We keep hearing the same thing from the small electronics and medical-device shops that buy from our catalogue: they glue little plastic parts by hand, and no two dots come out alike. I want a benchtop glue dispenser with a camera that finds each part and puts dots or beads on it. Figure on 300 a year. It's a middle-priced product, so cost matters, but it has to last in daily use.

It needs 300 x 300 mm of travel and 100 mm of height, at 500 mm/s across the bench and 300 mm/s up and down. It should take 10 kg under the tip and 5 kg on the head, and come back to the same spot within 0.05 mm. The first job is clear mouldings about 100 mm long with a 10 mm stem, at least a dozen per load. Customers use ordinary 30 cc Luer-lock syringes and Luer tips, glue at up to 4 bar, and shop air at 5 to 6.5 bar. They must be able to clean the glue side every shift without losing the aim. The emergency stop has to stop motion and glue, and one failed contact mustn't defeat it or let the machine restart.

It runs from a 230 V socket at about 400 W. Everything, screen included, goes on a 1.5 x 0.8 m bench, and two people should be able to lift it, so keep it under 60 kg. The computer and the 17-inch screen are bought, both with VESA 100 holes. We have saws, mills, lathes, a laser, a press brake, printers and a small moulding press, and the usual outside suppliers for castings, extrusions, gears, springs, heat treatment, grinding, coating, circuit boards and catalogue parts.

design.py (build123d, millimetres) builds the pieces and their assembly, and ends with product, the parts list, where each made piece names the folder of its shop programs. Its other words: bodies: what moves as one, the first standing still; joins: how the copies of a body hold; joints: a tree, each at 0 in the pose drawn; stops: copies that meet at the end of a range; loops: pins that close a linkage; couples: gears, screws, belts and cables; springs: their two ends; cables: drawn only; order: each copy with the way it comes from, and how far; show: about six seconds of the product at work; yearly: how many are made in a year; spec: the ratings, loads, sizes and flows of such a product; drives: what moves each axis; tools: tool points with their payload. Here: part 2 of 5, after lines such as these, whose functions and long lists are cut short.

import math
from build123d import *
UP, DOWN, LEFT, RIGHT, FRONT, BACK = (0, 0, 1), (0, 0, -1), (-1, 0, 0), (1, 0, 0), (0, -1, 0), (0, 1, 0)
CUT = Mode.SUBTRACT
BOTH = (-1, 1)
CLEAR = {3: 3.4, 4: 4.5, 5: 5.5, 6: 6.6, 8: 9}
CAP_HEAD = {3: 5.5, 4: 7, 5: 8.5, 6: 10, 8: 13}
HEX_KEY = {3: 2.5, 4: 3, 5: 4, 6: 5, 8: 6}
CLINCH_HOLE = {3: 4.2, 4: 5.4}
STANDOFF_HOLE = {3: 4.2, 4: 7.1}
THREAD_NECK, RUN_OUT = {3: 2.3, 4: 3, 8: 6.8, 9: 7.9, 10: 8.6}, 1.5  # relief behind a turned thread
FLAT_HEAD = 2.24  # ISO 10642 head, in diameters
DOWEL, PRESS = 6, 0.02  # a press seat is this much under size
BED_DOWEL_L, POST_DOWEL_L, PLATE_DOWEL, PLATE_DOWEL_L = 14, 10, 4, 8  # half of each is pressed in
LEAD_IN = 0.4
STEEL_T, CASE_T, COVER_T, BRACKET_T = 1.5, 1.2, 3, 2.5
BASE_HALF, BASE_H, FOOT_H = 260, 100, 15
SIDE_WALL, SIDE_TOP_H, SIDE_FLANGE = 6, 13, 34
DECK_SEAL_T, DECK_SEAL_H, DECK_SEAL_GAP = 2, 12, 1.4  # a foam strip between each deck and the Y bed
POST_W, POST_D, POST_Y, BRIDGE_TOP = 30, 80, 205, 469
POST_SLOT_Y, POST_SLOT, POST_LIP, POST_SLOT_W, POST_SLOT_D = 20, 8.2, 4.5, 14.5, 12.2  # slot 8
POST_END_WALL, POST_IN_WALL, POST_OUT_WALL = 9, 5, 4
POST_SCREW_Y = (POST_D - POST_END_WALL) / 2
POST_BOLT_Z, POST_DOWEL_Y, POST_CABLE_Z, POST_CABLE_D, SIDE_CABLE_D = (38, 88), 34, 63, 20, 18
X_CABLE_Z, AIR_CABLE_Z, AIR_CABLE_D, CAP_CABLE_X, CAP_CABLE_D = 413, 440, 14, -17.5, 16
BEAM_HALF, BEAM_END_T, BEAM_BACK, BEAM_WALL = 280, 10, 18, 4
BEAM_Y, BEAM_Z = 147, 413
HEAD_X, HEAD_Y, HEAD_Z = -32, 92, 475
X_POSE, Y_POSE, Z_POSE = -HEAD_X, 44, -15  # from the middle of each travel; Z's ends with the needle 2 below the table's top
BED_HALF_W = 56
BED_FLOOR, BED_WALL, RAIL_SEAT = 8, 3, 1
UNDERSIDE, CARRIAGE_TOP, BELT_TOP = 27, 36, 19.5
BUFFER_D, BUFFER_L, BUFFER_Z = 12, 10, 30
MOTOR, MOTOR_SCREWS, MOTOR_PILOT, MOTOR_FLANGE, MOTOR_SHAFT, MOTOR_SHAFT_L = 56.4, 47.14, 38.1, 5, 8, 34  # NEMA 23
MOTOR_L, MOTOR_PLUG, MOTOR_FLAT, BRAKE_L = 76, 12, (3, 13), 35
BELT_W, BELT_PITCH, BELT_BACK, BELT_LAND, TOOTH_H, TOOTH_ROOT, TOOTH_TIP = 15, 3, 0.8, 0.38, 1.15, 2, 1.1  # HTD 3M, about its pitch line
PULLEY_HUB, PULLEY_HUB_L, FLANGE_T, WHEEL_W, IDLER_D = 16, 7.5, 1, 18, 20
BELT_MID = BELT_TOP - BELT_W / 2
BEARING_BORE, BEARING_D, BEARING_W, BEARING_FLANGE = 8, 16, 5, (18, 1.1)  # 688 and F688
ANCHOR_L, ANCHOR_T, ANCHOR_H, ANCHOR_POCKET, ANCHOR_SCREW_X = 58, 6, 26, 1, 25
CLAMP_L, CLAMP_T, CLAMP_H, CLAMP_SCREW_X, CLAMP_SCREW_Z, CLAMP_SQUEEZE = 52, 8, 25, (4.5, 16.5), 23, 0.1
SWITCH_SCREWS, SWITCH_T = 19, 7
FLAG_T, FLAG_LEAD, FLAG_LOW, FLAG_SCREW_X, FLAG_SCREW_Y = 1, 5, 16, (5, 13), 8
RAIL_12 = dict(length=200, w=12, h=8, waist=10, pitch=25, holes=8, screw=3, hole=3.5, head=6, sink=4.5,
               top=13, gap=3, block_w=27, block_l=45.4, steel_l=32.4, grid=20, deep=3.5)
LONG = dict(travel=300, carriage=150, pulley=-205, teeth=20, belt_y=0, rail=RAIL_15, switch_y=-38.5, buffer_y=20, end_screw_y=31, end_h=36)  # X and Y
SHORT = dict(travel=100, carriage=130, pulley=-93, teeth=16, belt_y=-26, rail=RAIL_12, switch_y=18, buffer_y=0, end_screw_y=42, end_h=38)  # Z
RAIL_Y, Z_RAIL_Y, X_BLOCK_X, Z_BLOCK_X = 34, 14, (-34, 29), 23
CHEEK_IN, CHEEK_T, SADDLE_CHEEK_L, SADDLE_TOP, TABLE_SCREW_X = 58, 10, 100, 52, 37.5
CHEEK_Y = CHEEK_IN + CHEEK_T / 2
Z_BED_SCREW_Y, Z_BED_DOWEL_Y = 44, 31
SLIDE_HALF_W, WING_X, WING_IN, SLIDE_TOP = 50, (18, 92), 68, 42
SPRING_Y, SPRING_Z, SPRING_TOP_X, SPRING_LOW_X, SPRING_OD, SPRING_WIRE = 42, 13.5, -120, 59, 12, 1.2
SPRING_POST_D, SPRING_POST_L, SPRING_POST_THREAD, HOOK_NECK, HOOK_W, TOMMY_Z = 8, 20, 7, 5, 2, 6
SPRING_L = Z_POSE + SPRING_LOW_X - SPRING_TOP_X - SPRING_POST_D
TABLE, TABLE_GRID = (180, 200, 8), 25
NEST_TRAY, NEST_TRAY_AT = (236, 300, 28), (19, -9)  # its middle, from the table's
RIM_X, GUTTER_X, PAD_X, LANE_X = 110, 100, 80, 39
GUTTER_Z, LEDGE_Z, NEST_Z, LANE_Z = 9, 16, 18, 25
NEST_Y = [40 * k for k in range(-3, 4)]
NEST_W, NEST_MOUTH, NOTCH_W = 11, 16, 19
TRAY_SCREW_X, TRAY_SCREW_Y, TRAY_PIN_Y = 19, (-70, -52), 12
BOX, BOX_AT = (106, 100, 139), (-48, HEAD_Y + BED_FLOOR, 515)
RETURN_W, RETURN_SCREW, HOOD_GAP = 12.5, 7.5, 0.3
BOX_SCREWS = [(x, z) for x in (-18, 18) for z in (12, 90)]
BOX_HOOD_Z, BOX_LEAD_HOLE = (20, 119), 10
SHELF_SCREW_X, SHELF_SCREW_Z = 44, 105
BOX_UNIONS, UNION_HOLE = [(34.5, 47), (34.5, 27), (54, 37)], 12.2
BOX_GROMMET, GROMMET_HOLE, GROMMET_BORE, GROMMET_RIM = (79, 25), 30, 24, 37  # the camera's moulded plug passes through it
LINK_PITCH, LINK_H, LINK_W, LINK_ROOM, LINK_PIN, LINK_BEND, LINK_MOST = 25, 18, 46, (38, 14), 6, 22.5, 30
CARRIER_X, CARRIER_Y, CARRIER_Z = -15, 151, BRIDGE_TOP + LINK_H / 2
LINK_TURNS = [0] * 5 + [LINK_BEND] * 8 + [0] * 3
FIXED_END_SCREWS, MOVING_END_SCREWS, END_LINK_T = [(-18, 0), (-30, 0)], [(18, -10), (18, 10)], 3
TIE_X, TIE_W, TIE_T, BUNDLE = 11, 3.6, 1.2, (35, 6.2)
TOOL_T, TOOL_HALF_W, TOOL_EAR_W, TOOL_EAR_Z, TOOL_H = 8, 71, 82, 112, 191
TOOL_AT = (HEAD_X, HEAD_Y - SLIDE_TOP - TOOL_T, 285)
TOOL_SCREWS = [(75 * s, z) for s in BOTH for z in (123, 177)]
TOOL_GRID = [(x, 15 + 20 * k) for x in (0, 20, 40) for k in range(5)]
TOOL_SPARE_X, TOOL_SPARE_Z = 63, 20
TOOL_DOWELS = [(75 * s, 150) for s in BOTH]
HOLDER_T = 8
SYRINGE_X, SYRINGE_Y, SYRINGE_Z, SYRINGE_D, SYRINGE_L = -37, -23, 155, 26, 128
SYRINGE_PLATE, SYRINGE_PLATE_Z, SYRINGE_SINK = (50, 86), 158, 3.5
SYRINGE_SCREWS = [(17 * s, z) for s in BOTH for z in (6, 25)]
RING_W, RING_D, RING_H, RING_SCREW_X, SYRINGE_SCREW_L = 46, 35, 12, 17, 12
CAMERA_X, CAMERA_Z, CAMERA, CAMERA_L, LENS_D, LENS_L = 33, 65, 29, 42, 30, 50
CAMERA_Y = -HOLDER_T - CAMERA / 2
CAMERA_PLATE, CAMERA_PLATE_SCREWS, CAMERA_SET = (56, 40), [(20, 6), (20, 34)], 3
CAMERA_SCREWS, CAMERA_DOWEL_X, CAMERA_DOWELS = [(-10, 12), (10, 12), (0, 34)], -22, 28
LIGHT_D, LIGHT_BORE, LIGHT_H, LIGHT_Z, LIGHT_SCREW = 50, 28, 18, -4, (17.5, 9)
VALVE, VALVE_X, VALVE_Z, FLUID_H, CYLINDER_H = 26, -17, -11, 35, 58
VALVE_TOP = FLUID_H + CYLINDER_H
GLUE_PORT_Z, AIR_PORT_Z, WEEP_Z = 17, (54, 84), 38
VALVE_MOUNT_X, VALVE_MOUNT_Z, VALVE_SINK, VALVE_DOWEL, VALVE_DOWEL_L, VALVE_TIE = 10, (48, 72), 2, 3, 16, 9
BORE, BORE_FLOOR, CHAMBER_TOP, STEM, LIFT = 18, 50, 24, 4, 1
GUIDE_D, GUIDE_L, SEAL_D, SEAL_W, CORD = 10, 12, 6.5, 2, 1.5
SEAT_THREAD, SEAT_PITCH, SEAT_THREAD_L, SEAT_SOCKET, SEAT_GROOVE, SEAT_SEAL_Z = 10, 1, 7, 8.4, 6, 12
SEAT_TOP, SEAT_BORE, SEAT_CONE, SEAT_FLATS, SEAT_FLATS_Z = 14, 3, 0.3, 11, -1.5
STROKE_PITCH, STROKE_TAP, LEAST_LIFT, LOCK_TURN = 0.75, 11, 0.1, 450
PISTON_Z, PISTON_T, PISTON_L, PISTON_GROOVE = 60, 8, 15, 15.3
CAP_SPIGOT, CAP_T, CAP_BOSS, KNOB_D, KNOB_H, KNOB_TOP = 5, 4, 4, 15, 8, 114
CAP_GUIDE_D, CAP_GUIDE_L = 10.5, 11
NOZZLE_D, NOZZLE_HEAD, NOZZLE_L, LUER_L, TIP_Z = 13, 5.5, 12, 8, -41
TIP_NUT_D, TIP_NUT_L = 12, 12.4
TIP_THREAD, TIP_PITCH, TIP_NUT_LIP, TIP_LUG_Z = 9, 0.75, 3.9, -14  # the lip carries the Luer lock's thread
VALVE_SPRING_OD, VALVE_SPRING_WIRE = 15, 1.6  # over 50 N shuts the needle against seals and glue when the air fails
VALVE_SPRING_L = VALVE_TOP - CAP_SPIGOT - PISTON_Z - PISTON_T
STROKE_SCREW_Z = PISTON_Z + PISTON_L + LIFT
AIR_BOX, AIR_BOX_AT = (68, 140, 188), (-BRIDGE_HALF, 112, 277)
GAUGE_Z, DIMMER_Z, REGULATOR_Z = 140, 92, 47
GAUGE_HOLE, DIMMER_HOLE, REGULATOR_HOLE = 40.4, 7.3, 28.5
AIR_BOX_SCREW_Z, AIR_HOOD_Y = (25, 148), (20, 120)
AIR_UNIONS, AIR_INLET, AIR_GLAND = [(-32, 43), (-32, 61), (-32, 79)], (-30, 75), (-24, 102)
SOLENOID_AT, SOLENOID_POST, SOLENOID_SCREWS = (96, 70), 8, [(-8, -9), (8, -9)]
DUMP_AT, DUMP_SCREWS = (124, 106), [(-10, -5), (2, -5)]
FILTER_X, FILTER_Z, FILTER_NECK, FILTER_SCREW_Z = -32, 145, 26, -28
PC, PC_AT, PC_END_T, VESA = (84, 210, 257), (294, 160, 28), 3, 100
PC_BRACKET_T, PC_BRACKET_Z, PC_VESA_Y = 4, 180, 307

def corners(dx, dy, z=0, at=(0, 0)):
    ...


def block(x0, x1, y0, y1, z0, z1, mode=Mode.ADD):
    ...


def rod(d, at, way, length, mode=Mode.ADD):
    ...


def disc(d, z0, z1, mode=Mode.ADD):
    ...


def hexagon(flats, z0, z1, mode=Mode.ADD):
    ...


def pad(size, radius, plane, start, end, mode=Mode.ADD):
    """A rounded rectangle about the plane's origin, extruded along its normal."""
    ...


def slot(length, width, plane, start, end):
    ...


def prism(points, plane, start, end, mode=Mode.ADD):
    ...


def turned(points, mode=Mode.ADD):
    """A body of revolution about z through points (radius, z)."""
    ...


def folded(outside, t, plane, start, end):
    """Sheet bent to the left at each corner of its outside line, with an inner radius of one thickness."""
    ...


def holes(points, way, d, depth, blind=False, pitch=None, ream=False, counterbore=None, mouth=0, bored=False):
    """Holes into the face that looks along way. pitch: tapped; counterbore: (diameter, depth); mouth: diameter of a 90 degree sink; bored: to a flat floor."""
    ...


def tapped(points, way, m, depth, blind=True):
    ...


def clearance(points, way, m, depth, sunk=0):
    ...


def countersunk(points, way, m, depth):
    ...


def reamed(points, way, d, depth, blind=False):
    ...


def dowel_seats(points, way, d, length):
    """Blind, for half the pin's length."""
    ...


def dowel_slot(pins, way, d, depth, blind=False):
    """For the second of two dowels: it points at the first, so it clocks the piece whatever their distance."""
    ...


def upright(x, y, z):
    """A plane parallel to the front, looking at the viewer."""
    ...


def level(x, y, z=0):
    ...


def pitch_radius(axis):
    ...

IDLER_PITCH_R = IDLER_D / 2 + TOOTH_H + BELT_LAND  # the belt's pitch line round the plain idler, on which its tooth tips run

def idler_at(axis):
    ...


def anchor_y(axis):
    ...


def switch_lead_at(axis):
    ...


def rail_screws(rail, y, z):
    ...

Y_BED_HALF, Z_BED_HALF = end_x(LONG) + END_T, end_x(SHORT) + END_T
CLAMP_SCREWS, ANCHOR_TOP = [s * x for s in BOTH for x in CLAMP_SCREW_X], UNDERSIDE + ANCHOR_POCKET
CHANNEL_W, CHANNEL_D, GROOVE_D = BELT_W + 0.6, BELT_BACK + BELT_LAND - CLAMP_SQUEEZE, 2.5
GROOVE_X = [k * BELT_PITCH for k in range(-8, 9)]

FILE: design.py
def make_belt_anchor():
    """Stands in a pocket under a carriage; the belt's back lies on its face y = 0."""
    with BuildPart() as piece:
        block(-ANCHOR_L / 2, ANCHOR_L / 2, -ANCHOR_T, 0, ANCHOR_TOP - ANCHOR_H, ANCHOR_TOP)
        countersunk([(x, -ANCHOR_T, CLAMP_SCREW_Z) for x in CLAMP_SCREWS], FRONT, 3, ANCHOR_T)
        tapped([(s * ANCHOR_SCREW_X, -ANCHOR_T / 2, ANCHOR_TOP) for s in BOTH], UP, 3, 9)
    return piece.part


def tooth_groove():
    with BuildSketch(Plane((0, 0, BELT_MID), UP, BACK)) as groove:
        SlotCenterToCenter(CHANNEL_W, TOOTH_ROOT)
    return groove.sketch


def make_belt_clamp():
    """Screwed metal to metal on the anchor. The belt's two ends lie in its channel, each with eight whole teeth in the grooves."""
    top = UNDERSIDE - 0.5
    with BuildPart() as piece:
        block(-CLAMP_L / 2, CLAMP_L / 2, 0, CLAMP_T, top - CLAMP_H, top)
        block(-CLAMP_L / 2, CLAMP_L / 2, 0, CHANNEL_D, BELT_MID - CHANNEL_W / 2, BELT_MID + CHANNEL_W / 2, CUT)
        for x in GROOVE_X:
            extrude(Pos(x, 0) * tooth_groove(), GROOVE_D, dir=BACK, mode=CUT)
        tapped([(x, 0, CLAMP_SCREW_Z) for x in CLAMP_SCREWS], FRONT, 3, CLAMP_T, blind=False)
    return piece.part


Y_BLOCKS, X_BLOCKS, Z_BLOCKS = [(0, s * RAIL_Y) for s in BOTH], [(x, RAIL_Y) for x in X_BLOCK_X], [(s * Z_BLOCK_X, Z_RAIL_Y) for s in BOTH]
BLOCK_SCREW = {4: (8, 30.6), 3: (20, 29)}  # length and height of the head's seat, by thread
ANCHOR_SCREW_SEAT = 32.5


def block_screws(axis, blocks, z):
    return [p for at in blocks for p in corners(axis["rail"]["grid"], axis["rail"]["grid"], z, at)]


def anchor_screws(axis, z):
    return [(s * ANCHOR_SCREW_X, anchor_y(axis) - ANCHOR_T / 2, z) for s in BOTH]


def flag_screws(axis, z):
    return [(x - axis["carriage"] / 2, axis["switch_y"] + FLAG_SCREW_Y, z) for x in FLAG_SCREW_X]


def carriage_holes(axis, blocks, top):
    rail = axis["rail"]
    clearance(block_screws(axis, blocks, top), UP, rail["screw"], top - rail["top"] + RAIL_SEAT, sunk=top - BLOCK_SCREW[rail["screw"]][1])
    pad((ANCHOR_L + 5, ANCHOR_T + 0.2), 2.6, level(0, anchor_y(axis) - ANCHOR_T / 2), UNDERSIDE, ANCHOR_TOP, CUT)
    clearance(anchor_screws(axis, top), UP, 3, top - ANCHOR_TOP, sunk=top - ANCHOR_SCREW_SEAT)
    tapped(flag_screws(axis, top), UP, 3, top - UNDERSIDE, blind=False)


def make_saddle():
    """Its cheeks rise beside the Y cover and carry the table."""
    half, cheek, out = LONG["carriage"] / 2, SADDLE_CHEEK_L / 2, CHEEK_IN + CHEEK_T
    with BuildPart() as piece:
        with BuildSketch(Plane.XY.offset(UNDERSIDE)) as plan:
            Rectangle(2 * half, 2 * SLIDE_HALF_W)
            Rectangle(2 * cheek, 2 * out)
            fillet([v for v in plan.vertices() if abs(v.X) < half - 1 and abs(v.Y) < out - 1], 8.5)
        extrude(amount=CARRIAGE_TOP - UNDERSIDE)
        for s in BOTH:
            block(-cheek, cheek, s * CHEEK_IN, s * out, CARRIAGE_TOP, SADDLE_TOP)
        carriage_holes(LONG, Y_BLOCKS, CARRIAGE_TOP)
        tapped(corners(2 * TABLE_SCREW_X, 2 * CHEEK_Y, SADDLE_TOP), UP, 5, 11)
    return piece.part


def make_x_carriage():
    """Its cheeks pass over and under the beam cover and carry the Z bed."""
    top, out = BEAM_Y - HEAD_Y - BED_FLOOR, CHEEK_IN + CHEEK_T
    with BuildPart() as piece:
        with BuildSketch(Plane.XY.offset(UNDERSIDE)) as plan:
            Rectangle(LONG["carriage"], 2 * SLIDE_HALF_W)
            Rectangle(2 * BED_HALF_W, 2 * out)
            fillet([v for v in plan.vertices() if abs(v.X) < BED_HALF_W + 1 and abs(v.Y) < out - 1], 8.5)
        extrude(amount=CARRIAGE_TOP - UNDERSIDE)
        for s in BOTH:
            block(-BED_HALF_W, BED_HALF_W, s * CHEEK_IN, s * out, CARRIAGE_TOP, top)
        carriage_holes(LONG, X_BLOCKS, CARRIAGE_TOP)
        tapped(corners(2 * Z_BED_SCREW_Y, 2 * CHEEK_Y, top), UP, 5, 14)
        reamed([(-Z_BED_DOWEL_Y, s * CHEEK_Y, top) for s in BOTH], UP, DOWEL - PRESS, 8, blind=True)
    return piece.part


def make_z_slide():
    """Its boss sits on the two guide blocks; its wings reach down beside the end block, and round the head cover to the tool plate."""
    half, rail = SHORT["carriage"] / 2, RAIL_12
    on_wings = lambda places: [(HEAD_Z - Z_POSE - TOOL_AT[2] - z, x, SLIDE_TOP) for x, z in places]
    side = [(-half, SLIDE_HALF_W), (WING_X[0], SLIDE_HALF_W, 8.5), (WING_X[0], TOOL_EAR_W), (WING_X[1], TOOL_EAR_W), (WING_X[1], CHEEK_IN), (half, CHEEK_IN, 8.5)]
    with BuildPart() as piece:
        prism(side + [(p[0], -p[1], *p[2:]) for p in side[::-1]], Plane.XY, UNDERSIDE, SLIDE_TOP)
        block(-half, WING_X[1], -WING_IN, WING_IN, CARRIAGE_TOP, SLIDE_TOP, CUT)
        pad((2 * Z_BLOCK_X + rail["steel_l"], rail["block_w"] + 1), 2, level(0, Z_RAIL_Y), rail["top"] - RAIL_SEAT, UNDERSIDE)
        carriage_holes(SHORT, Z_BLOCKS, CARRIAGE_TOP)
        tapped(on_wings(TOOL_SCREWS), UP, 5, SLIDE_TOP - UNDERSIDE, blind=False)
        dowel_seats(on_wings(TOOL_DOWELS), UP, PLATE_DOWEL, PLATE_DOWEL_L)
        tapped([(SPRING_LOW_X, SPRING_Y, CARRIAGE_TOP)], UP, 4, CARRIAGE_TOP - UNDERSIDE, blind=False)
    return piece.part


def make_home_flag():
    """Screwed under a carriage's end; its vane darkens the home switch from the travel's end right into the buffer."""
    with BuildPart() as piece:
        folded([(FLAG_SCREW_Y + 5, UNDERSIDE), (-FLAG_T / 2, UNDERSIDE), (-FLAG_T / 2, FLAG_LOW)], FLAG_T, Plane.YZ, -FLAG_LEAD, FLAG_SCREW_X[1] + 5)
        clearance([(x, FLAG_SCREW_Y, UNDERSIDE) for x in FLAG_SCREW_X], UP, 3, FLAG_T)
    return piece.part


def make_spring_post():
    """M4, tightened by a pin through the cross hole; the spring's hook lies in the groove."""
    r, neck, tip, a, b = SPRING_POST_D / 2, THREAD_NECK[4] / 2, -SPRING_POST_THREAD, SPRING_Z - HOOK_W / 2, SPRING_Z + HOOK_W / 2
    with BuildPart() as piece:
        turned([(0, tip), (neck, tip), (2, tip + 2 - neck), (2, -RUN_OUT), (neck, -RUN_OUT), (neck, 0), (r, 0),
                (r, a), (HOOK_NECK / 2, a), (HOOK_NECK / 2, b), (r, b), (r, SPRING_POST_L), (0, SPRING_POST_L)])
        holes([(r, 0, TOMMY_Z)], RIGHT, 2.5, SPRING_POST_D)
    return piece.part


def coil(outer, wire, length):
    with BuildPart() as piece:
        disc(outer, 0, length)
        disc(outer - 2 * wire, 0, length, CUT)
    return piece.part


def make_balance_spring():
    return coil(SPRING_OD, SPRING_WIRE, SPRING_L)  # the coil's envelope, without the hooks that lie round the posts


# ---------------------------------------------------------------- table and tray

TABLE_SINK, TRAY_SCREW_SEAT, TRAY_PIN_L = 5.3, 12.5, 16
TRAY_SCREWS = [(s * TRAY_SCREW_X, y) for s in BOTH for y in TRAY_SCREW_Y]
TRAY_PINS = [(s * TRAY_SCREW_X, TRAY_PIN_Y) for s in BOTH]


def make_table():
    w, d, t = TABLE
    screws, pins = [[(NEST_TRAY_AT[0] + x, NEST_TRAY_AT[1] + y, t) for x, y in places] for places in (TRAY_SCREWS, TRAY_PINS)]
    grid = [(i * TABLE_GRID, j * TABLE_GRID, t) for i in range(-3, 4) for j in range(-3, 4)]
    with BuildPart() as piece:
        pad((w, d), 3, Plane.XY, 0, t)
        clearance(corners(2 * CHEEK_Y, 2 * TABLE_SCREW_X, t), UP, 5, t, sunk=TABLE_SINK)
        tapped(screws + [p for p in grid if min(math.dist(p, q) for q in screws + pins) > 10], UP, 5, t, blind=False)
        reamed(pins, UP, DOWEL - PRESS, t)
    return piece.part


def nest_sketch():
    """Waisted between two barrel-shaped pads, and round at its ends."""
    with BuildSketch() as nest:
        with BuildLine():
            for s in BOTH:
                ThreePointArc((LANE_X, s * NEST_MOUTH / 2), ((LANE_X + PAD_X) / 2, s * NEST_W / 2), (PAD_X, s * NEST_MOUTH / 2))
            ThreePointArc((LANE_X, NEST_MOUTH / 2), (LANE_X - NEST_MOUTH / 2, 0), (LANE_X, -NEST_MOUTH / 2))
            ThreePointArc((PAD_X, NEST_MOUTH / 2), (PAD_X + NEST_MOUTH / 2, 0), (PAD_X, -NEST_MOUTH / 2))
        make_face()
    return nest.sketch


def notch_sketch():
    with BuildSketch() as notch:
        with Locations(((PAD_X + RIM_X) / 2, 0)):
            RectangleRounded(RIM_X - PAD_X, NOTCH_W, 4.5)
    return notch.sketch


def make_nest_tray():
    w, d, h = NEST_TRAY
    half = [(w / 2, 0), (w / 2, h), (RIM_X, h), (RIM_X, GUTTER_Z), (GUTTER_X, GUTTER_Z), (GUTTER_X, LEDGE_Z), (PAD_X, LEDGE_Z), (PAD_X, h), (LANE_X, h), (LANE_X, LANE_Z)]
    pockets = {NEST_Z: nest_sketch(), GUTTER_Z: notch_sketch()}
    with BuildPart() as piece:
        prism(half + [(-x, z) for x, z in half[::-1]], Plane.XZ, -d / 2, d / 2)
        for floor, pocket in pockets.items():
            with BuildSketch(Plane.XY.offset(floor)):
                with Locations(*[Location((0, y), turn) for y in NEST_Y for turn in (0, 180)]):
                    add(pocket)
            extrude(amount=h, mode=CUT)
        with BuildSketch():  # lightening pockets
            with Locations((-52, 0), (52, 0)):
                RectangleRounded(48, d - 16, 9)
            with Locations((0, 83)):
                RectangleRounded(44, 118, 9)
            with Locations((0, -112)):
                RectangleRounded(44, 60, 9)
        extrude(amount=NEST_Z - 3, mode=CUT)
        clearance([(*p, LANE_Z) for p in TRAY_SCREWS], UP, 5, LANE_Z, sunk=LANE_Z - TRAY_SCREW_SEAT)
        reamed([(*p, LANE_Z) for p in TRAY_PINS], UP, DOWEL + 0.05, LANE_Z)
    return piece.part


# ---------------------------------------------------------------- motor box and cable carrier

def carrier_pins():
    """x, z and heading at each pin of the carrier, from the fixed end to the head."""
    x, z, heading, pins = CARRIER_X, CARRIER_Z, 0, []
    for turn in LINK_TURNS + [0]:
        heading += turn
        pins.append((x, z, heading))
        x, z = x + LINK_PITCH * math.cos(math.radians(heading)), z + LINK_PITCH * math.sin(math.radians(heading))
    return pins


PINS = carrier_pins()
MOVING_END = (PINS[-1][0] - BOX_AT[0], CARRIER_Y - BOX_AT[1], PINS[-1][1] - BOX_AT[2])  # in the motor box
SHELF_Z = MOVING_END[2] - LINK_H / 2
SHELF_NUTS = [(MOVING_END[0] - x, MOVING_END[1] + y) for x, y in MOVING_END_SCREWS]
BOX_HOOD_SCREWS = [(s * (BOX[0] / 2 - RETURN_SCREW), z) for s in BOTH for z in BOX_HOOD_Z]
Z_MOTOR_IN_BOX = (HEAD_X + SHORT["belt_y"] - BOX_AT[0], HEAD_Z - SHORT["pulley"] - BOX_AT[2])
MOTOR_WINDOW = (MOTOR + 3.6,) * 2


def make_motor_box():
    half, d, h, rim = BOX[0] / 2, BOX[1], BOX[2], CASE_T + HOOD_GAP
    with BuildPart() as piece:
        folded([(RETURN_W - half, d), (-half, d), (-half, 0), (half, 0), (half, d), (half - RETURN_W, d)], CASE_T, Plane.XY, rim, h - rim)
        pad(MOTOR_WINDOW, 3, upright(Z_MOTOR_IN_BOX[0], 0, Z_MOTOR_IN_BOX[1]), -CASE_T, 0, CUT)
        pad((LINK_W + 4, LINK_H + 8), 3, Plane((half, *MOVING_END[1:]), BACK, RIGHT), -CASE_T, 0, CUT)
        x, y = switch_lead_at(SHORT)
        holes([(HEAD_X + y - BOX_AT[0], 0, HEAD_Z - x - BOX_AT[2])], FRONT, BOX_LEAD_HOLE, CASE_T)
        clearance([(x, 0, z) for x, z in BOX_SCREWS], FRONT, 4, CASE_T)
        clearance([(s * SHELF_SCREW_X, 0, SHELF_SCREW_Z) for s in BOTH], FRONT, 3, CASE_T)
        holes([(half, *p) for p in BOX_UNIONS], RIGHT, UNION_HOLE, CASE_T)
        holes([(half, *BOX_GROMMET)], RIGHT, GROMMET_HOLE, CASE_T)
        holes([(x, d, z) for x, z in BOX_HOOD_SCREWS], BACK, CLINCH_HOLE[3], CASE_T)
    return piece.part


def make_motor_hood():
    w, d, h = BOX
    with BuildPart() as piece:
        folded([(0, 0), (d + CASE_T, 0), (d + CASE_T, h), (0, h)], CASE_T, Plane.YZ, -w / 2, w / 2)
        pad(MOTOR_WINDOW, 3, upright(Z_MOTOR_IN_BOX[0], d, Z_MOTOR_IN_BOX[1]), -CASE_T, 0, CUT)  # the brake's closed end stands out
        clearance([(x, d + CASE_T, z) for x, z in BOX_HOOD_SCREWS], BACK, 3, CASE_T)
    return piece.part


def make_carrier_shelf():
    half, top = BOX[0] / 2 - 3, SHELF_SCREW_Z + 12
    with BuildPart() as piece:
        folded([(CASE_T, top), (CASE_T, SHELF_Z - STEEL_T), (MOVING_END[1] + LINK_W / 2, SHELF_Z - STEEL_T)], STEEL_T, Plane.YZ, -half, half)
        block(-half, SHELF_NUTS[0][0] - 7, 0, BOX[1], 0, SHELF_SCREW_Z - 8, CUT)
        holes([(s * SHELF_SCREW_X, CASE_T, SHELF_SCREW_Z) for s in BOTH], FRONT, CLINCH_HOLE[3], STEEL_T)
        holes([(*p, SHELF_Z) for p in SHELF_NUTS], UP, CLINCH_HOLE[4], STEEL_T)
    return piece.part


# ---------------------------------------------------------------- tool plate and holders

TOOL_SINK, RING_Z, PIN_ROOM = 5, SYRINGE_PLATE[1] - RING_H / 2, PLATE_DOWEL_L / 2 + 0.5
LIGHT_BRACKET_SCREWS = [p for p in TOOL_GRID if p[0] > 0 and p[1] == TOOL_GRID[0][1]]
CAMERA_PINS = [(CAMERA_X + CAMERA_DOWEL_X, CAMERA_Z + (CAMERA_PLATE[1] + s * CAMERA_DOWELS) / 2) for s in BOTH]
VALVE_SCREWS, VALVE_PINS = [[(hand * s * VALVE_MOUNT_X, z) for s, z in zip(BOTH, VALVE_MOUNT_Z)] for hand in (1, -1)]


def make_tool_plate():
    half = [(TOOL_HALF_W, 0, 2), (TOOL_HALF_W, TOOL_EAR_Z, 6.5), (TOOL_EAR_W, TOOL_EAR_Z, 2), (TOOL_EAR_W, TOOL_H, 2)]
    fixings = [(SYRINGE_X + x, SYRINGE_PLATE_Z + z) for x, z in SYRINGE_SCREWS] + [(CAMERA_X + x, CAMERA_Z + z) for x, z in CAMERA_PLATE_SCREWS]
    valve_pins, slide_pins = [(VALVE_X + x, 0, VALVE_Z + z) for x, z in VALVE_PINS], [(x, TOOL_T, z) for x, z in TOOL_DOWELS]
    with BuildPart() as piece:
        prism(half + [(-p[0], *p[1:]) for p in half[::-1]], Plane.XZ, -TOOL_T, 0)
        clearance([(x, 0, z) for x, z in TOOL_SCREWS], FRONT, 5, TOOL_T, sunk=TOOL_SINK)
        tapped([(x, 0, z) for x, z in TOOL_GRID + fixings], FRONT, 4, TOOL_T, blind=False)
        clearance([(s * TOOL_SPARE_X, 0, TOOL_SPARE_Z) for s in BOTH], FRONT, 6, TOOL_T)
        clearance([(VALVE_X + x, TOOL_T, VALVE_Z + z) for x, z in VALVE_SCREWS], BACK, 3, TOOL_T, sunk=VALVE_SINK)
        reamed(valve_pins[:1], FRONT, VALVE_DOWEL, TOOL_T)
        dowel_slot(valve_pins, FRONT, VALVE_DOWEL, PIN_ROOM, blind=True)
        reamed(slide_pins[:1], BACK, PLATE_DOWEL, PIN_ROOM, blind=True)
        dowel_slot(slide_pins, BACK, PLATE_DOWEL, PIN_ROOM, blind=True)
        dowel_seats([(x, 0, z) for x, z in CAMERA_PINS], FRONT, PLATE_DOWEL, PLATE_DOWEL_L)
    return piece.part


def make_syringe_plate():
    w, h = SYRINGE_PLATE
    with BuildPart() as piece:
        pad((w, h), 2, upright(0, 0, h / 2), 0, HOLDER_T)
        clearance([(x, -HOLDER_T, z) for x, z in SYRINGE_SCREWS], FRONT, 4, HOLDER_T, sunk=SYRINGE_SINK)
        countersunk([(s * RING_SCREW_X, 0, RING_Z) for s in BOTH], BACK, 4, HOLDER_T)
    return piece.part


RING_BACK = -HOLDER_T - SYRINGE_Y


def make_syringe_ring():
    with BuildPart() as piece:
        prism([(-RING_W / 2, RING_BACK), (-RING_W / 2, RING_BACK - RING_D, 5), (RING_W / 2, RING_BACK - RING_D, 5), (RING_W / 2, RING_BACK)], Plane.XY, -RING_H / 2, RING_H / 2)
        disc(SYRINGE_D, -RING_H / 2, RING_H / 2, CUT)
        tapped([(0, RING_BACK - RING_D, 0)], FRONT, 4, RING_D - RING_BACK - SYRINGE_D / 2 + 0.5, blind=False)
        tapped([(s * RING_SCREW_X, RING_BACK, 0) for s in BOTH], BACK, 4, 10)
    return piece.part


def make_camera_plate():
    """A groove in its back runs on two pins: it can be set for height, and cannot turn or shift."""
    w, h = CAMERA_PLATE
    with BuildPart() as piece:
        pad((w, h), 2, upright(0, 0, h / 2), 0, HOLDER_T)
        for x, z in CAMERA_PLATE_SCREWS:
            slot(CLEAR[4] + CAMERA_SET, CLEAR[4], Plane((x, 0, z), UP, FRONT), 0, HOLDER_T)
        slot(CAMERA_DOWELS + PLATE_DOWEL + CAMERA_SET, PLATE_DOWEL + PRESS, Plane((CAMERA_DOWEL_X, 0, h / 2), UP, FRONT), 0, PIN_ROOM)
        countersunk([(x, 0, z) for x, z in CAMERA_SCREWS], BACK, 3, HOLDER_T)
    return piece.part


def make_light_bracket():
    """About the camera's axis, from the top of the ring light."""
    with BuildPart() as piece:
        folded([(LIGHT_SCREW[1] - 5, 0), (-CAMERA_Y, 0), (-CAMERA_Y, TOOL_GRID[0][1] - LIGHT_Z + 7)], BRACKET_T, Plane.YZ, -22, 22)
        disc(LIGHT_BORE, 0, BRACKET_T, CUT)
        clearance([(s * LIGHT_SCREW[0], LIGHT_SCREW[1], 0) for s in BOTH], DOWN, 3, BRACKET_T)
        clearance([(x - CAMERA_X, -CAMERA_Y, z - LIGHT_Z) for x, z in LIGHT_BRACKET_SCREWS], BACK, 4, BRACKET_T)
    return piece.part


def make_valve_spacer():
    """It carries the air cylinder only: for cleaning, the wet end drops off from below with its two tie screws."""
    with BuildPart() as piece:
        block(-VALVE / 2, VALVE / 2, 0, HOLDER_T, FLUID_H, VALVE_TOP)
        clearance([(x, 0, z) for x, z in VALVE_SCREWS], FRONT, 3, HOLDER_T)
        reamed([(x, 0, z) for x, z in VALVE_PINS], FRONT, VALVE_DOWEL - PRESS, HOLDER_T)
    return piece.part


# ---------------------------------------------------------------- needle valve

def valve_ties(z, hand):
    return [(s * VALVE_TIE, hand * s * VALVE_TIE, z) for s in BOTH]


TIE_SINK, STEM_HOLE, CHAMBER_D, CAP_SEAL_D = 6, 4.2, 6.75, 20.8
RELIEF_D, RELIEF_L = 18.5, 17  # lets the piston seal pass the upper port


def stem_gland(way, depth):
    """Half of the guide's seat, a seal's pocket and the needle's way."""
    holes([(0, 0, FLUID_H)], way, STEM_HOLE, depth, counterbore=(SEAL_D, GUIDE_L / 2 + SEAL_W))
    holes([(0, 0, FLUID_H)], way, GUIDE_D, GUIDE_L / 2, mouth=GUIDE_D + 2 * LEAD_IN, bored=True)

def make_fluid_body():
    with BuildPart() as piece:
        pad((VALVE, VALVE), 2, Plane.XY, 0, FLUID_H)
        stem_gland(UP, FLUID_H - CHAMBER_TOP)
        holes([(0, 0, 0)], DOWN, CHAMBER_D, CHAMBER_TOP, blind=True)
        holes([(0, 0, 0)], DOWN, SEAT_SOCKET, SEAT_TOP + 0.3, bored=True)
        holes([(0, 0, 0)], DOWN, SEAT_THREAD, SEAT_THREAD_L + RUN_OUT, blind=True, pitch=SEAT_PITCH)
        tapped([(0, -VALVE / 2, GLUE_PORT_Z)], FRONT, 5, 6)
        holes([(0, -VALVE / 2, GLUE_PORT_Z)], FRONT, STEM_HOLE, VALVE / 2 - 1, blind=True)
        clearance(valve_ties(0, 1), DOWN, 3, FLUID_H, sunk=TIE_SINK)
    return piece.part


def make_valve_cylinder():
    pins = [(x, VALVE / 2, z) for x, z in VALVE_PINS]
    with BuildPart() as piece:
        pad((VALVE, VALVE), 2, Plane.XY, FLUID_H, VALVE_TOP)
        holes([(0, 0, VALVE_TOP)], UP, RELIEF_D, RELIEF_L, blind=True)
        holes([(0, 0, VALVE_TOP)], UP, BORE, VALVE_TOP - BORE_FLOOR, bored=True)
        disc(CAP_SEAL_D, VALVE_TOP - SEAL_W, VALVE_TOP, CUT)
        stem_gland(DOWN, BORE_FLOOR - FLUID_H)
        tapped([(0, -VALVE / 2, z) for z in AIR_PORT_Z], FRONT, 5, (VALVE - BORE) / 2 + 0.5, blind=False)
        tapped([(x, VALVE / 2, z) for x, z in VALVE_SCREWS], BACK, 3, 7)
        reamed(pins[:1], BACK, VALVE_DOWEL, PIN_ROOM, blind=True)
        dowel_slot(pins, BACK, VALVE_DOWEL, PIN_ROOM, blind=True)
        holes([(0, -VALVE / 2, WEEP_Z)], FRONT, 2, (VALVE - GUIDE_D) / 2 + 0.5)  # weep hole
        tapped(valve_ties(FLUID_H, 1), DOWN, 3, 7)
        tapped(valve_ties(VALVE_TOP, -1), UP, 3, 7)
    return piece.part


def make_valve_cap():
    """From the cylinder's top face."""
    top = CAP_T + CAP_BOSS
    with BuildPart() as piece:
        pad((VALVE, VALVE), 2, Plane.XY, 0, CAP_T)
        disc(RELIEF_D - 0.1, -CAP_SPIGOT, 0)
        disc(CAP_GUIDE_D, -CAP_GUIDE_L, 0)
        disc(14, CAP_T, top)
        holes([(0, 0, top)], UP, SEAL_D, top + CAP_GUIDE_L, ream=True)
        holes([(0, 0, top)], UP, 8, STROKE_TAP, blind=True, pitch=STROKE_PITCH)
        clearance(valve_ties(CAP_T, -1), UP, 3, CAP_T)
    return piece.part


def needle_outline():
    """From the tip; z = 0 where its cone enters the seat's bore."""
    r, neck, shoulder = STEM / 2 - 0.02, THREAD_NECK[3] / 2, PISTON_Z - SEAT_TOP + SEAT_CONE
    return [(0.5, 0.5 - SEAT_BORE / 2), (r, r - SEAT_BORE / 2), (r, shoulder), (neck, shoulder), (neck, shoulder + RUN_OUT),
            (1.5, shoulder + RUN_OUT), (1.5, shoulder + 6.6), (1.1, shoulder + 7)]


def make_valve_needle():
    outline = needle_outline()
    with BuildPart() as piece:
        turned([(0, outline[0][1]), *outline, (0, outline[-1][1])])
    return piece.part


PISTON_D, PISTON_BOSS = BORE - 0.1, 10


def make_valve_piston():
    r, a, b = PISTON_D / 2, (PISTON_T - SEAL_W) / 2, (PISTON_T + SEAL_W) / 2
    with BuildPart() as piece:
        turned([(0, 0), (r - LEAD_IN, 0), (r, LEAD_IN), (r, a), (PISTON_GROOVE / 2, a), (PISTON_GROOVE / 2, b), (r, b), (r, PISTON_T),
                (PISTON_BOSS / 2, PISTON_T), (PISTON_BOSS / 2, PISTON_L - LEAD_IN), (PISTON_BOSS / 2 - LEAD_IN, PISTON_L), (0, PISTON_L)])
        tapped([(0, 0, 0)], DOWN, 3, 8)
    return piece.part


GUIDE_R, WEEP_R, WEEP_GROOVE = GUIDE_D / 2 - 0.02, 4.2, [WEEP_Z - FLUID_H + s for s in BOTH]


def make_needle_guide():
    """Centres the two bodies on each other and backs both stem seals; whichever way it goes in, a groove meets the weep hole."""
    r, h, (a, b) = GUIDE_R, GUIDE_L / 2, WEEP_GROOVE
    half = [(r, a), (WEEP_R, a), (WEEP_R, b), (r, b), (r, h - LEAD_IN), (r - LEAD_IN, h), (STEM / 2, h)]
    with BuildPart() as piece:
        turned(half + [(x, -z) for x, z in half[::-1]])
        holes([(WEEP_R, 0, s * (a + b) / 2) for s in BOTH], RIGHT, 1.5, WEEP_R - 1)
    return piece.part


STROKE_L, STROKE_OUT = KNOB_TOP - STROKE_SCREW_Z, VALVE_TOP + CAP_T + CAP_BOSS + 2 - STROKE_SCREW_Z
STROKE_SEAL_Z, STROKE_THREAD_Z, STROKE_STEM = 9, 16, SEAL_D - 0.1


def make_stroke_screw():
    """From its tip, which stops the piston; M8 x 0.75."""
    r, a, b, knob = STROKE_STEM / 2, STROKE_SEAL_Z - SEAL_W / 2, STROKE_SEAL_Z + SEAL_W / 2, STROKE_L - KNOB_H
    with BuildPart() as piece:
        turned([(0, 0), (r - LEAD_IN, 0), (r, LEAD_IN), (r, a), (STEM / 2, a), (STEM / 2, b), (r, b), (r, STROKE_THREAD_Z), (4, STROKE_THREAD_Z + 4 - r),
                (4, knob - RUN_OUT), (THREAD_NECK[8] / 2, knob - RUN_OUT), (THREAD_NECK[8] / 2, knob), (KNOB_D / 2, knob), (KNOB_D / 2, STROKE_L), (0, STROKE_L)])
    return piece.part


LUER_TIP, LUER_ROOT, LUER_BORE = 4, 4 + 0.06 * LUER_L, 2.5  # ISO 80369-7 male Luer taper
LUER_LOCK, LUER_CREST, LUER_LUG, LUER_COLLAR_Z = 7.8, 7, (3.4, 1), 2.1  # and its lock


def seat_outline():
    """Its two ends as they are turned, each from the end to the collar."""
    r, nose, body, tip = NOZZLE_D / 2, SEAT_SOCKET / 2 - 0.03, SEAT_THREAD / 2, TIP_THREAD / 2
    return ([(nose - 0.3, SEAT_TOP), (nose, SEAT_TOP - 0.3), (nose, SEAT_THREAD_L), (body, SEAT_THREAD_L + nose - body), (body, 0), (r, 0)],
            [(LUER_TIP / 2, -NOZZLE_L - LUER_L), (LUER_ROOT / 2, -NOZZLE_L), (tip - 0.5, -NOZZLE_L), (tip, 0.5 - NOZZLE_L), (tip, -NOZZLE_HEAD), (r, -NOZZLE_HEAD)])


SEAT_GROOVES = {  # diameter, from, to
    "seal groove": (SEAT_GROOVE, SEAT_SEAL_Z - SEAL_W / 2, SEAT_SEAL_Z + SEAL_W / 2), "thread relief": (THREAD_NECK[SEAT_THREAD], 0, RUN_OUT),
    "nut relief": (THREAD_NECK[TIP_THREAD], -NOZZLE_HEAD - RUN_OUT, -NOZZLE_HEAD),
}


def make_valve_seat():
    """The O-ring on its nose keeps the glue from the M10 x 1 thread behind it; below are the tip nut's thread and the Luer cone."""
    (upper, lower), r = seat_outline(), NOZZLE_D / 2
    passage = [(LUER_BORE / 2, -NOZZLE_L - LUER_L), (LUER_BORE / 2, 0.3 * (LUER_BORE - SEAT_BORE)), (SEAT_BORE / 2, 0),
               (SEAT_BORE / 2, SEAT_TOP - SEAT_CONE), (SEAT_BORE / 2 + SEAT_CONE, SEAT_TOP)]
    with BuildPart() as piece:
        turned(upper + lower[::-1] + passage)
        for d, z0, z1 in SEAT_GROOVES.values():
            turned([(d / 2, z0), (r, z0), (r, z1), (d / 2, z1)], CUT)
        for s in BOTH:
            block(-r, r, s * SEAT_FLATS / 2, s * r, -NOZZLE_HEAD, SEAT_FLATS_Z, CUT)
    return piece.part


TIP_NUT_THREAD_L = TIP_NUT_L - TIP_NUT_LIP - 2 * TIP_PITCH


def luer_ledges(z0, z1):
    """The thread of a male Luer lock (double-start, 5 mm lead), its two starts drawn as two ledges."""
    root = LUER_LOCK / 2 + 0.1
    disc(2 * root, z0, z1)
    disc(LUER_CREST, z0, z1, CUT)
    block(-2, 2, -root, root, z0, z1, CUT)


def make_tip_nut():
    """From the top of its Luer thread, which draws the tip's lugs up and the tip onto the cone; its upper end stops at the seat's shoulder."""
    root, minor, major, r, top = LUER_LOCK / 2 + 0.1, (TIP_THREAD - TIP_PITCH) / 2, TIP_THREAD / 2, TIP_NUT_D / 2, TIP_NUT_L - TIP_NUT_LIP
    with BuildPart() as piece:
        luer_ledges(-TIP_NUT_LIP, 0)
        turned([(root, -TIP_NUT_LIP), (r, -TIP_NUT_LIP), (r, top), (major, top), (major, top - TIP_NUT_THREAD_L), (minor, top - TIP_NUT_THREAD_L), (minor, 0), (root, 0)])
        for s in BOTH:
            block(-r, r, s * SEAT_FLATS / 2, s * r, -TIP_NUT_LIP, 0, CUT)
    return piece.part


def make_valve_spring():
    return coil(VALVE_SPRING_OD, VALVE_SPRING_WIRE, VALVE_SPRING_L)


# ---------------------------------------------------------------- air box and brackets

AIR_POST_Y = POST_Y - AIR_BOX_AT[1]
AIR_BOX_SCREWS = [(AIR_POST_Y + s * POST_SCREW_Y, z) for s in BOTH for z in AIR_BOX_SCREW_Z]
AIR_HOOD_SCREWS = [(y, z) for y in AIR_HOOD_Y for z in (RETURN_SCREW, AIR_BOX[2] - RETURN_SCREW)]
SOLENOID_POSTS = [(at[0] + y, at[1] + x) for at, screws in ((SOLENOID_AT, SOLENOID_SCREWS), (DUMP_AT, DUMP_SCREWS)) for x, y in screws]


def make_air_box():
    w, d, h, rim = AIR_BOX[0] - CASE_T, AIR_BOX[1], AIR_BOX[2], CASE_T + HOOD_GAP
    with BuildPart() as piece:
        folded([(-w, RETURN_W), (-w, 0), (0, 0), (0, h), (-w, h), (-w, h - RETURN_W)], CASE_T, Plane.XZ, rim - d, -rim)
        clearance([(0, *p) for p in AIR_BOX_SCREWS], RIGHT, 5, CASE_T)
        holes([(0, *p) for p in SOLENOID_POSTS], RIGHT, STANDOFF_HOLE[3], CASE_T)
        holes([(0, AIR_POST_Y, AIR_CABLE_Z - AIR_BOX_AT[2])], RIGHT, POST_CABLE_D, CASE_T)
        holes([(*p, h) for p in (*AIR_UNIONS, AIR_GLAND)], UP, UNION_HOLE, CASE_T)
        holes([(*AIR_INLET, 0)], DOWN, UNION_HOLE, CASE_T)
        holes([(-w, *p) for p in AIR_HOOD_SCREWS], LEFT, CLINCH_HOLE[3], CASE_T)
    return piece.part


def make_air_hood():
    w, d, h = AIR_BOX
    with BuildPart() as piece:
        folded([(0, d), (-w, d), (-w, 0), (0, 0)], CASE_T, Plane.XY, 0, h)
        for z, size in ((GAUGE_Z, GAUGE_HOLE), (DIMMER_Z, DIMMER_HOLE), (REGULATOR_Z, REGULATOR_HOLE)):
            holes([(-w / 2, 0, z)], FRONT, size, CASE_T)
        clearance([(-w, *p) for p in AIR_HOOD_SCREWS], LEFT, 3, CASE_T)
    return piece.part


def make_filter_bracket():
    with BuildPart() as piece:
        folded([(0, FILTER_SCREW_Z - 10), (0, 0), (FILTER_X - 20, 0)], BRACKET_T, Plane.XZ, -POST_SCREW_Y - 8, POST_SCREW_Y + 8)
        for s in BOTH:
            prism([(-8, s * (POST_SCREW_Y + 8)), (FILTER_X - 20, s * (POST_SCREW_Y + 8)), (FILTER_X - 20, s * 16)], Plane.XY, -BRACKET_T, 0, CUT)
        holes([(FILTER_X, 0, 0)], UP, FILTER_NECK + 0.5, BRACKET_T)
        clearance([(0, s * POST_SCREW_Y, FILTER_SCREW_Z) for s in BOTH], RIGHT, 5, BRACKET_T)
    return piece.part


PC_POST_SCREWS = [(a * POST_SCREW_Y, b * VESA / 2) for a in BOTH for b in BOTH]
PC_SCREWS = [(PC_VESA_Y - POST_Y + a * VESA / 2, b * VESA / 2) for a in BOTH for b in BOTH]  # VESA 100


def make_pc_bracket():
    front, back = -POST_SCREW_Y - 9, PC_SCREWS[-1][0] + 10
    with BuildPart() as piece:
        pad((back - front, VESA + 24), 4, Plane((0, (front + back) / 2, 0), BACK, RIGHT), 0, PC_BRACKET_T)
        countersunk([(PC_BRACKET_T, *p) for p in PC_POST_SCREWS], RIGHT, 4, PC_BRACKET_T)
        clearance([(0, *p) for p in PC_SCREWS], LEFT, 4, PC_BRACKET_T)
    return piece.part


# ---------------------------------------------------------------- standard parts

def shank(m, length):
    return [(m / 2, 0.12 * m - length), (0.38 * m, -length), (0, -length)]


def make_cap_screw(m, length):
    r = CAP_HEAD[m] / 2
    with BuildPart() as piece:
        turned([(0, m), (r - 0.1 * m, m), (r, 0.9 * m), (r, 0), (m / 2, 0), *shank(m, length)])
        hexagon(HEX_KEY[m], 0.45 * m, m, CUT)
    return piece.part


def make_button_screw(m, length):
    r, h = 0.95 * m, 0.55 * m
    with BuildPart() as piece:
        with BuildSketch(Plane.XZ):
            with BuildLine():
                Polyline((r, 0.08 * m), (r, 0), (m / 2, 0), *shank(m, length), (0, h), (0.4 * m, h))
                RadiusArc((0.4 * m, h), (r, 0.08 * m), 1.1 * m)
            make_face()
        revolve(axis=Axis.Z)
        hexagon(0.5 + m / 2, 0.15 * m, h, CUT)
    return piece.part


def make_flat_screw(m, length):
    r = FLAT_HEAD * m / 2
    with BuildPart() as piece:
        turned([(0, 0), (r, 0), (m / 2, m / 2 - r), *shank(m, length)])
        hexagon(0.5 + m / 2, -0.4 * m, 0, CUT)
    return piece.part


def make_set_screw(m, length):
    with BuildPart() as piece:
        turned([(0, 0), (m / 2, 0), *shank(m, length)])
        hexagon(m / 2, -length / 2, 0, CUT)
    return piece.part


def make_nut(m, flats, height):
    with BuildPart() as piece:
        hexagon(flats, 0, height)
        disc(m, 0, height, CUT)
    return piece.part


def make_ring(bore, outer, height):
    with BuildPart() as piece:
        disc(outer, 0, height)
        disc(bore, 0, height, CUT)
    return piece.part


def make_pin(d, length):
    with BuildPart() as piece:
        disc(d, 0, length)
        chamfer(piece.edges().filter_by(GeomType.CIRCLE), LEAD_IN)
    return piece.part


def make_stud(m, length):
    with BuildPart() as piece:
        turned([(0, 0), (m / 2, 0), *((r, -z) for r, z in shank(m, length))])
    return piece.part


STUD_FLANGE = 1


def make_weld_stud():
    with BuildPart() as piece:
        turned([(0, 0), (2.75, 0), (2.75, STUD_FLANGE), (1.8, STUD_FLANGE), (1.8, 2), (2, 2), *((r, -z) for r, z in shank(4, 10))])
    return piece.part


def make_clinch_nut(m, outer, height):
    with BuildPart() as piece:
        disc(outer, 0, height)
        disc(CLINCH_HOLE[m], -0.9, 0)
        disc(m, -0.9, height, CUT)
    return piece.part


SLOT_NUT_T, SLOT_NUT_RIB, SLOT_NUT_X, SLOT_NUT_BALL = 6.4, 1.2, (-8, 14), 3.5


def make_slot_nut():
    """From the face that bears under the slot's lips; its sprung ball presses on the slot's floor and keeps it where it is put."""
    with BuildPart() as piece:
        prism([(-6.75, 0), (6.75, 0), (6.75, -SLOT_NUT_T, 4), (-6.75, -SLOT_NUT_T, 4)], Plane.YZ, *SLOT_NUT_X)
        block(*SLOT_NUT_X, -3.9, 3.9, 0, SLOT_NUT_RIB)
        with Locations((SLOT_NUT_X[1] - 2.5, 0, POST_LIP - POST_SLOT_D + SLOT_NUT_BALL / 2)):
            Sphere(SLOT_NUT_BALL / 2)
        disc(8, -SLOT_NUT_T, SLOT_NUT_RIB, CUT)
    return piece.part


def make_o_ring(bore):
    with BuildPart() as piece:
        Torus((bore + CORD) / 2, CORD / 2)
    return piece.part


def make_inner_ring():
    return make_ring(BEARING_BORE, BEARING_BORE + 2.6, BEARING_W)


def make_outer_ring(flanged=False):
    r, rim, out, w = BEARING_BORE / 2 + 1.35, BEARING_D / 2 - 1.3, BEARING_D / 2, BEARING_W
    flange, under = BEARING_FLANGE[0] / 2, w - BEARING_FLANGE[1]
    top = [(out, under), (flange, under), (flange, w)] if flanged else [(out, w)]
    with BuildPart() as piece:
        turned([(r, 0.3), (rim, 0.3), (rim, 0), (out, 0), *top, (rim, w), (rim, w - 0.3), (r, w - 0.3)])
    return piece.part


def make_foot():
    with BuildPart() as piece:
        turned([(0, -FOOT_H), (10.5, -FOOT_H, 1.5), (12.5, 0), (3, 0), (3, 18), (0, 18)])
    return piece.part


def make_buffer():
    with BuildPart() as piece:
        turned([(0, BUFFER_L), (BUFFER_D / 2, BUFFER_L, 1), (BUFFER_D / 2, 0), (2, 0), *shank(4, 8)])
    return piece.part


def make_grommet(panel):
    r, hole, rim = GROMMET_BORE / 2, GROMMET_HOLE / 2, GROMMET_RIM / 2
    with BuildPart() as piece:
        turned([(r, 2), (rim, 2, 1), (rim, 0), (hole, 0), (hole, -panel), (rim, -panel), (rim, -panel - 2, 1), (r, -panel - 2)])
    return piece.part


BUSHES = {  # hole and wall; the base bush's skirt lines the post's hole too
    "Base bush": (SIDE_CABLE_D, SIDE_WALL, POST_IN_WALL + 0.5), "Post bush": (POST_CABLE_D, POST_IN_WALL), "Air box bush": (AIR_CABLE_D, POST_OUT_WALL),
    "Cap bush": (CAP_CABLE_D, COVER_T), "Lead bush": (CLEAR[6], BED_FLOOR), "Beam bush": (CLEAR[6], BEAM_BACK),
}


def make_cable_bush(hole, wall, skirt=2.5):
    """Two barbs on its skirt catch behind the wall."""
    r, end = hole / 2 - 0.03, -wall - skirt
    with BuildPart() as piece:
        turned([(r - 0.5, 1), (r + 1.2, 1), (r + 1.2, 0), (r, 0), (r, end), (r - 0.5, end)])
        for s in BOTH:
            prism([(s * (r - 0.3), -wall), (s * (r + 0.4), -wall), (s * (r - 0.3), end)], Plane.XZ, -hole / 10, hole / 10)
    return piece.part


def make_cable_gland(lead):
    """Its cap is drawn up, and its seal grips the lead."""
    with BuildPart() as piece:
        hexagon(15, 0, 3.5)
        turned([(0, -8), (6, -8), (6, 5.5), (8.4, 5.5), (8.4, 17), (6, 22), (0, 22)])
        disc(6.5, -8, 14, CUT)
        disc(lead, 14, 22, CUT)
    return piece.part


def tie_loop(plane, width, mode=Mode.ADD):
    """A strap round the leads in the carrier and the tongue that lies at -y of the plane."""
    w, top, low = BUNDLE[0], BUNDLE[1] / 2, TIE_T + 0.1 - LINK_H / 2
    outer = (LINK_ROOM[0], LINK_H) if mode == CUT else (w + 2 * TIE_T, top - low + 2 * TIE_T)
    with BuildSketch(plane) as loop:
        with Locations((0, (top + low) / 2)):
            RectangleRounded(*outer, TIE_T + 0.5)
            RectangleRounded(w, top - low, 0.5, mode=CUT)
    extrude(loop.sketch, width / 2, both=True, mode=mode)


def make_cable_tie():
    with BuildPart() as piece:
        tie_loop(Plane.YZ, TIE_W)
        block(-3.1, 3.1, 10, 16.4, BUNDLE[1] / 2, BUNDLE[1] / 2 + 4.6)
    return piece.part


def make_ring_terminal():
    with BuildPart() as piece:
        disc(8, 0, 0.8)
        block(0, 8, -2, 2, 0, 0.8)
        rod(4.4, (7, 0, 2.2), RIGHT, 11)
        disc(4.3, 0, 0.8, CUT)
    return piece.part


TAB_W, TAB_T, TAB_END, PLUG_END = 6.3, 0.8, 15, 24  # DIN 46244


def make_earth_tab():
    with BuildPart() as piece:
        disc(8, 0, TAB_T)
        block(0, TAB_END, -TAB_W / 2, TAB_W / 2, 0, TAB_T)
        disc(4.3, 0, TAB_T, CUT)
    return piece.part


def make_earth_plug():
    """In the tab's frame; its rolled lips spring onto the tab."""
    with BuildPart() as piece:
        block(TAB_END - 8, TAB_END + 1, -3.8, 3.8, -0.4, 2)
        rod(3.6, (TAB_END + 1, 0, 2.2), RIGHT, PLUG_END - TAB_END - 1)
        block(TAB_END - 8, TAB_END, -TAB_W / 2, TAB_W / 2, PRESS, TAB_T - PRESS, CUT)
    return piece.part


def make_p_clip(d, width, band, m, reach):
    """From the underside of its two legs, which the screw closes; the lead runs along y."""
    with BuildPart() as piece:
        block(0, reach + width / 2, -width / 2, width / 2, 0, 2 * band)
        fillet(piece.edges().filter_by(Axis.Z).group_by(Axis.X)[-1], 0.4 * width)
        rod(d + 2 * band, (0, -width / 2, d / 2 + band), BACK, width)
        rod(d, (0, -width / 2, d / 2 + band), BACK, width, CUT)
        rod(m + 0.4, (reach, 0, 0), UP, 2 * band, CUT)
    return piece.part


def make_deck_seal():
    with BuildPart() as piece:
        block(-Y_BED_HALF, Y_BED_HALF, 0, DECK_SEAL_T, -DECK_SEAL_H, 0)
    return piece.part


# ---------------------------------------------------------------- bought drive units

def rail_section(rail, play=0):
    w, n, h = rail["w"] / 2 + play, rail["waist"] / 2 + play, rail["h"]
    half = [(w, 0), (w, 0.45 * h), (n, 0.58 * h), (n, 0.68 * h), (w, 0.8 * h), (w, 0.95 * h + play), (w - 0.05 * h, h + play)]
    return half + [(-y, z) for y, z in half[::-1]]


def make_rail(rail):
    with BuildPart() as piece:
        prism(rail_section(rail), Plane.YZ, -rail["length"] / 2, rail["length"] / 2)
        holes(rail_screws(rail, 0, rail["h"]), UP, rail["hole"], rail["h"], counterbore=(rail["head"], rail["sink"]))
    return piece.part


def make_guide_block(rail):
    w, ends, steel = rail["block_w"] / 2, rail["block_l"] / 2, rail["steel_l"] / 2
    with BuildPart() as piece:
        block(-steel, steel, -w, w, rail["gap"], rail["top"])
        block(-ends, ends, 0.5 - w, w - 0.5, rail["gap"], rail["top"] - 0.8)  # return caps and wipers
        prism(rail_section(rail, 0.05), Plane.YZ, -ends, ends, CUT)
        holes(corners(rail["grid"], rail["grid"], rail["top"]), UP, rail["screw"], rail["deep"])
    return piece.part


def motor_body(z0, z1):
    """A length of NEMA 23 body, relieved at its corners for the screw heads."""
    pad((MOTOR, MOTOR), 4, Plane.XY, z0, z1)
    for x, y, _ in corners(MOTOR, MOTOR):
        pad((19, 19), 4.8, level(x, y), z0, z1, CUT)


def make_motor():
    with BuildPart() as piece:
        motor_body(-MOTOR_L, -MOTOR_FLANGE)
        pad((MOTOR, MOTOR), 4, Plane.XY, -MOTOR_FLANGE, 0)
        disc(MOTOR_PILOT, 0, 1.6)
        block(-8, 8, -MOTOR / 2 - MOTOR_PLUG, -MOTOR / 2, 2 - MOTOR_L, 14 - MOTOR_L)
        holes(corners(MOTOR_SCREWS, MOTOR_SCREWS), UP, 5.1, MOTOR_FLANGE)
        disc(MOTOR_SHAFT + 0.1, 4 - MOTOR_L, 1.6, CUT)
        disc(34.4, 11.9 - MOTOR_L, -9.9, CUT)
    return piece.part


def make_rotor():
    with BuildPart() as piece:
        disc(MOTOR_SHAFT, 5 - MOTOR_L, MOTOR_SHAFT_L)
        chamfer(piece.edges().filter_by(GeomType.CIRCLE), 0.5)
        disc(34, 12 - MOTOR_L, -10)
        block(MOTOR_SHAFT / 2 - 0.5, MOTOR_SHAFT, -4, 4, *MOTOR_FLAT, CUT)
    return piece.part


def make_brake():
    with BuildPart() as piece:
        motor_body(-BRAKE_L, 0)
        block(-8, 8, -MOTOR / 2 - MOTOR_PLUG, -MOTOR / 2, -15, -6)
    return piece.part


def make_pulley(axis):
    """From the hub's end; a groove lies at -y."""
    r, top = pitch_radius(axis) - BELT_LAND, PULLEY_HUB_L + WHEEL_W
    with BuildPart() as piece:
        with BuildSketch(Plane.XY.offset(PULLEY_HUB_L)):
            Circle(r)
            with PolarLocations(r, axis["teeth"]):
                Polygon((0.2, TOOTH_ROOT / 2 + 0.15), (-TOOTH_H - 0.1, TOOTH_TIP / 2 + 0.1), (-TOOTH_H - 0.1, -TOOTH_TIP / 2 - 0.1),
                        (0.2, -TOOTH_ROOT / 2 - 0.15), align=None, mode=CUT)
        extrude(amount=WHEEL_W)
        disc(PULLEY_HUB, 0, PULLEY_HUB_L)
        for z in (PULLEY_HUB_L, top - FLANGE_T):
            disc(round(2 * r + 5), z, z + FLANGE_T)
        disc(MOTOR_SHAFT, 0, top, CUT)
        for way in (RIGHT, BACK):
            rod(4, (0, 0, PULLEY_HUB_L / 2), way, PULLEY_HUB, CUT)
    return piece.part


def make_belt(axis):  # an open length whose ends butt in the middle of the clamp, drawn closed
    """About the pulley; the clamp holds the run at -y."""
    r1, r2, p = pitch_radius(axis), IDLER_PITCH_R, BELT_PITCH
    span = idler_at(axis)[0] - axis["pulley"]
    lean = 2 * math.atan2(r2 - r1, span)
    wrap2, wrap1 = r2 * (math.pi + lean), r1 * (math.pi - lean)

    def point(s, out):
        """s along the pitch line from where the clamped run leaves the pulley; out: outside the pitch line."""
        s %= 2 * span + wrap1 + wrap2
        if s < span:
            return s, -r1 - out
        if s < 2 * span + wrap2:
            turn, run = min(s - span, wrap2) / r2, max(s - span - wrap2, 0)
            return span + (r2 + out) * math.sin(turn) + run * math.cos(turn), r2 - r1 - (r2 + out) * math.cos(turn) + run * math.sin(turn)
        turn = math.pi + lean + (s - 2 * span - wrap2) / r1
        return (r1 + out) * math.sin(turn), -(r1 + out) * math.cos(turn)

    land, tip = -BELT_LAND, -BELT_LAND - TOOTH_H
    tooth = [(-TOOTH_ROOT / 2, land), (-TOOTH_TIP / 2, tip), (TOOTH_TIP / 2, tip), (TOOTH_ROOT / 2, land)]
    teeth = range(-int((wrap1 + span / 2) / p), int((1.5 * span + wrap2) / p))
    stations = [0, span, span + wrap2 / 2, span + wrap2, 2 * span + wrap2, 2 * span + wrap2 + wrap1 / 2]
    a, b, c, d, e, f = [point(s, BELT_BACK) for s in stations]
    with BuildPart() as piece:
        with BuildLine() as back:
            Line(a, b)
            ThreePointArc(b, c, d)
            Line(d, e)
            ThreePointArc(e, f, a)
        extrude(Face(back.wire(), [Wire.make_polygon([point(k * p + s, out) for k in teeth for s, out in tooth])]), BELT_W, dir=UP, clean=False)
    return piece.part


def make_home_switch():
    with BuildPart() as piece:
        pad((SWITCH_T, 25.4), 1, Plane.XY, 0, 3)
        block(-SWITCH_T / 2, SWITCH_T / 2, -6.5, 6.5, 3, 22)
        block(-SWITCH_T / 2, SWITCH_T / 2, -2.5, 2.5, 13, 22, CUT)
        holes([(0, s * SWITCH_SCREWS / 2, 3) for s in BOTH], UP, 3.2, 3)
    return piece.part
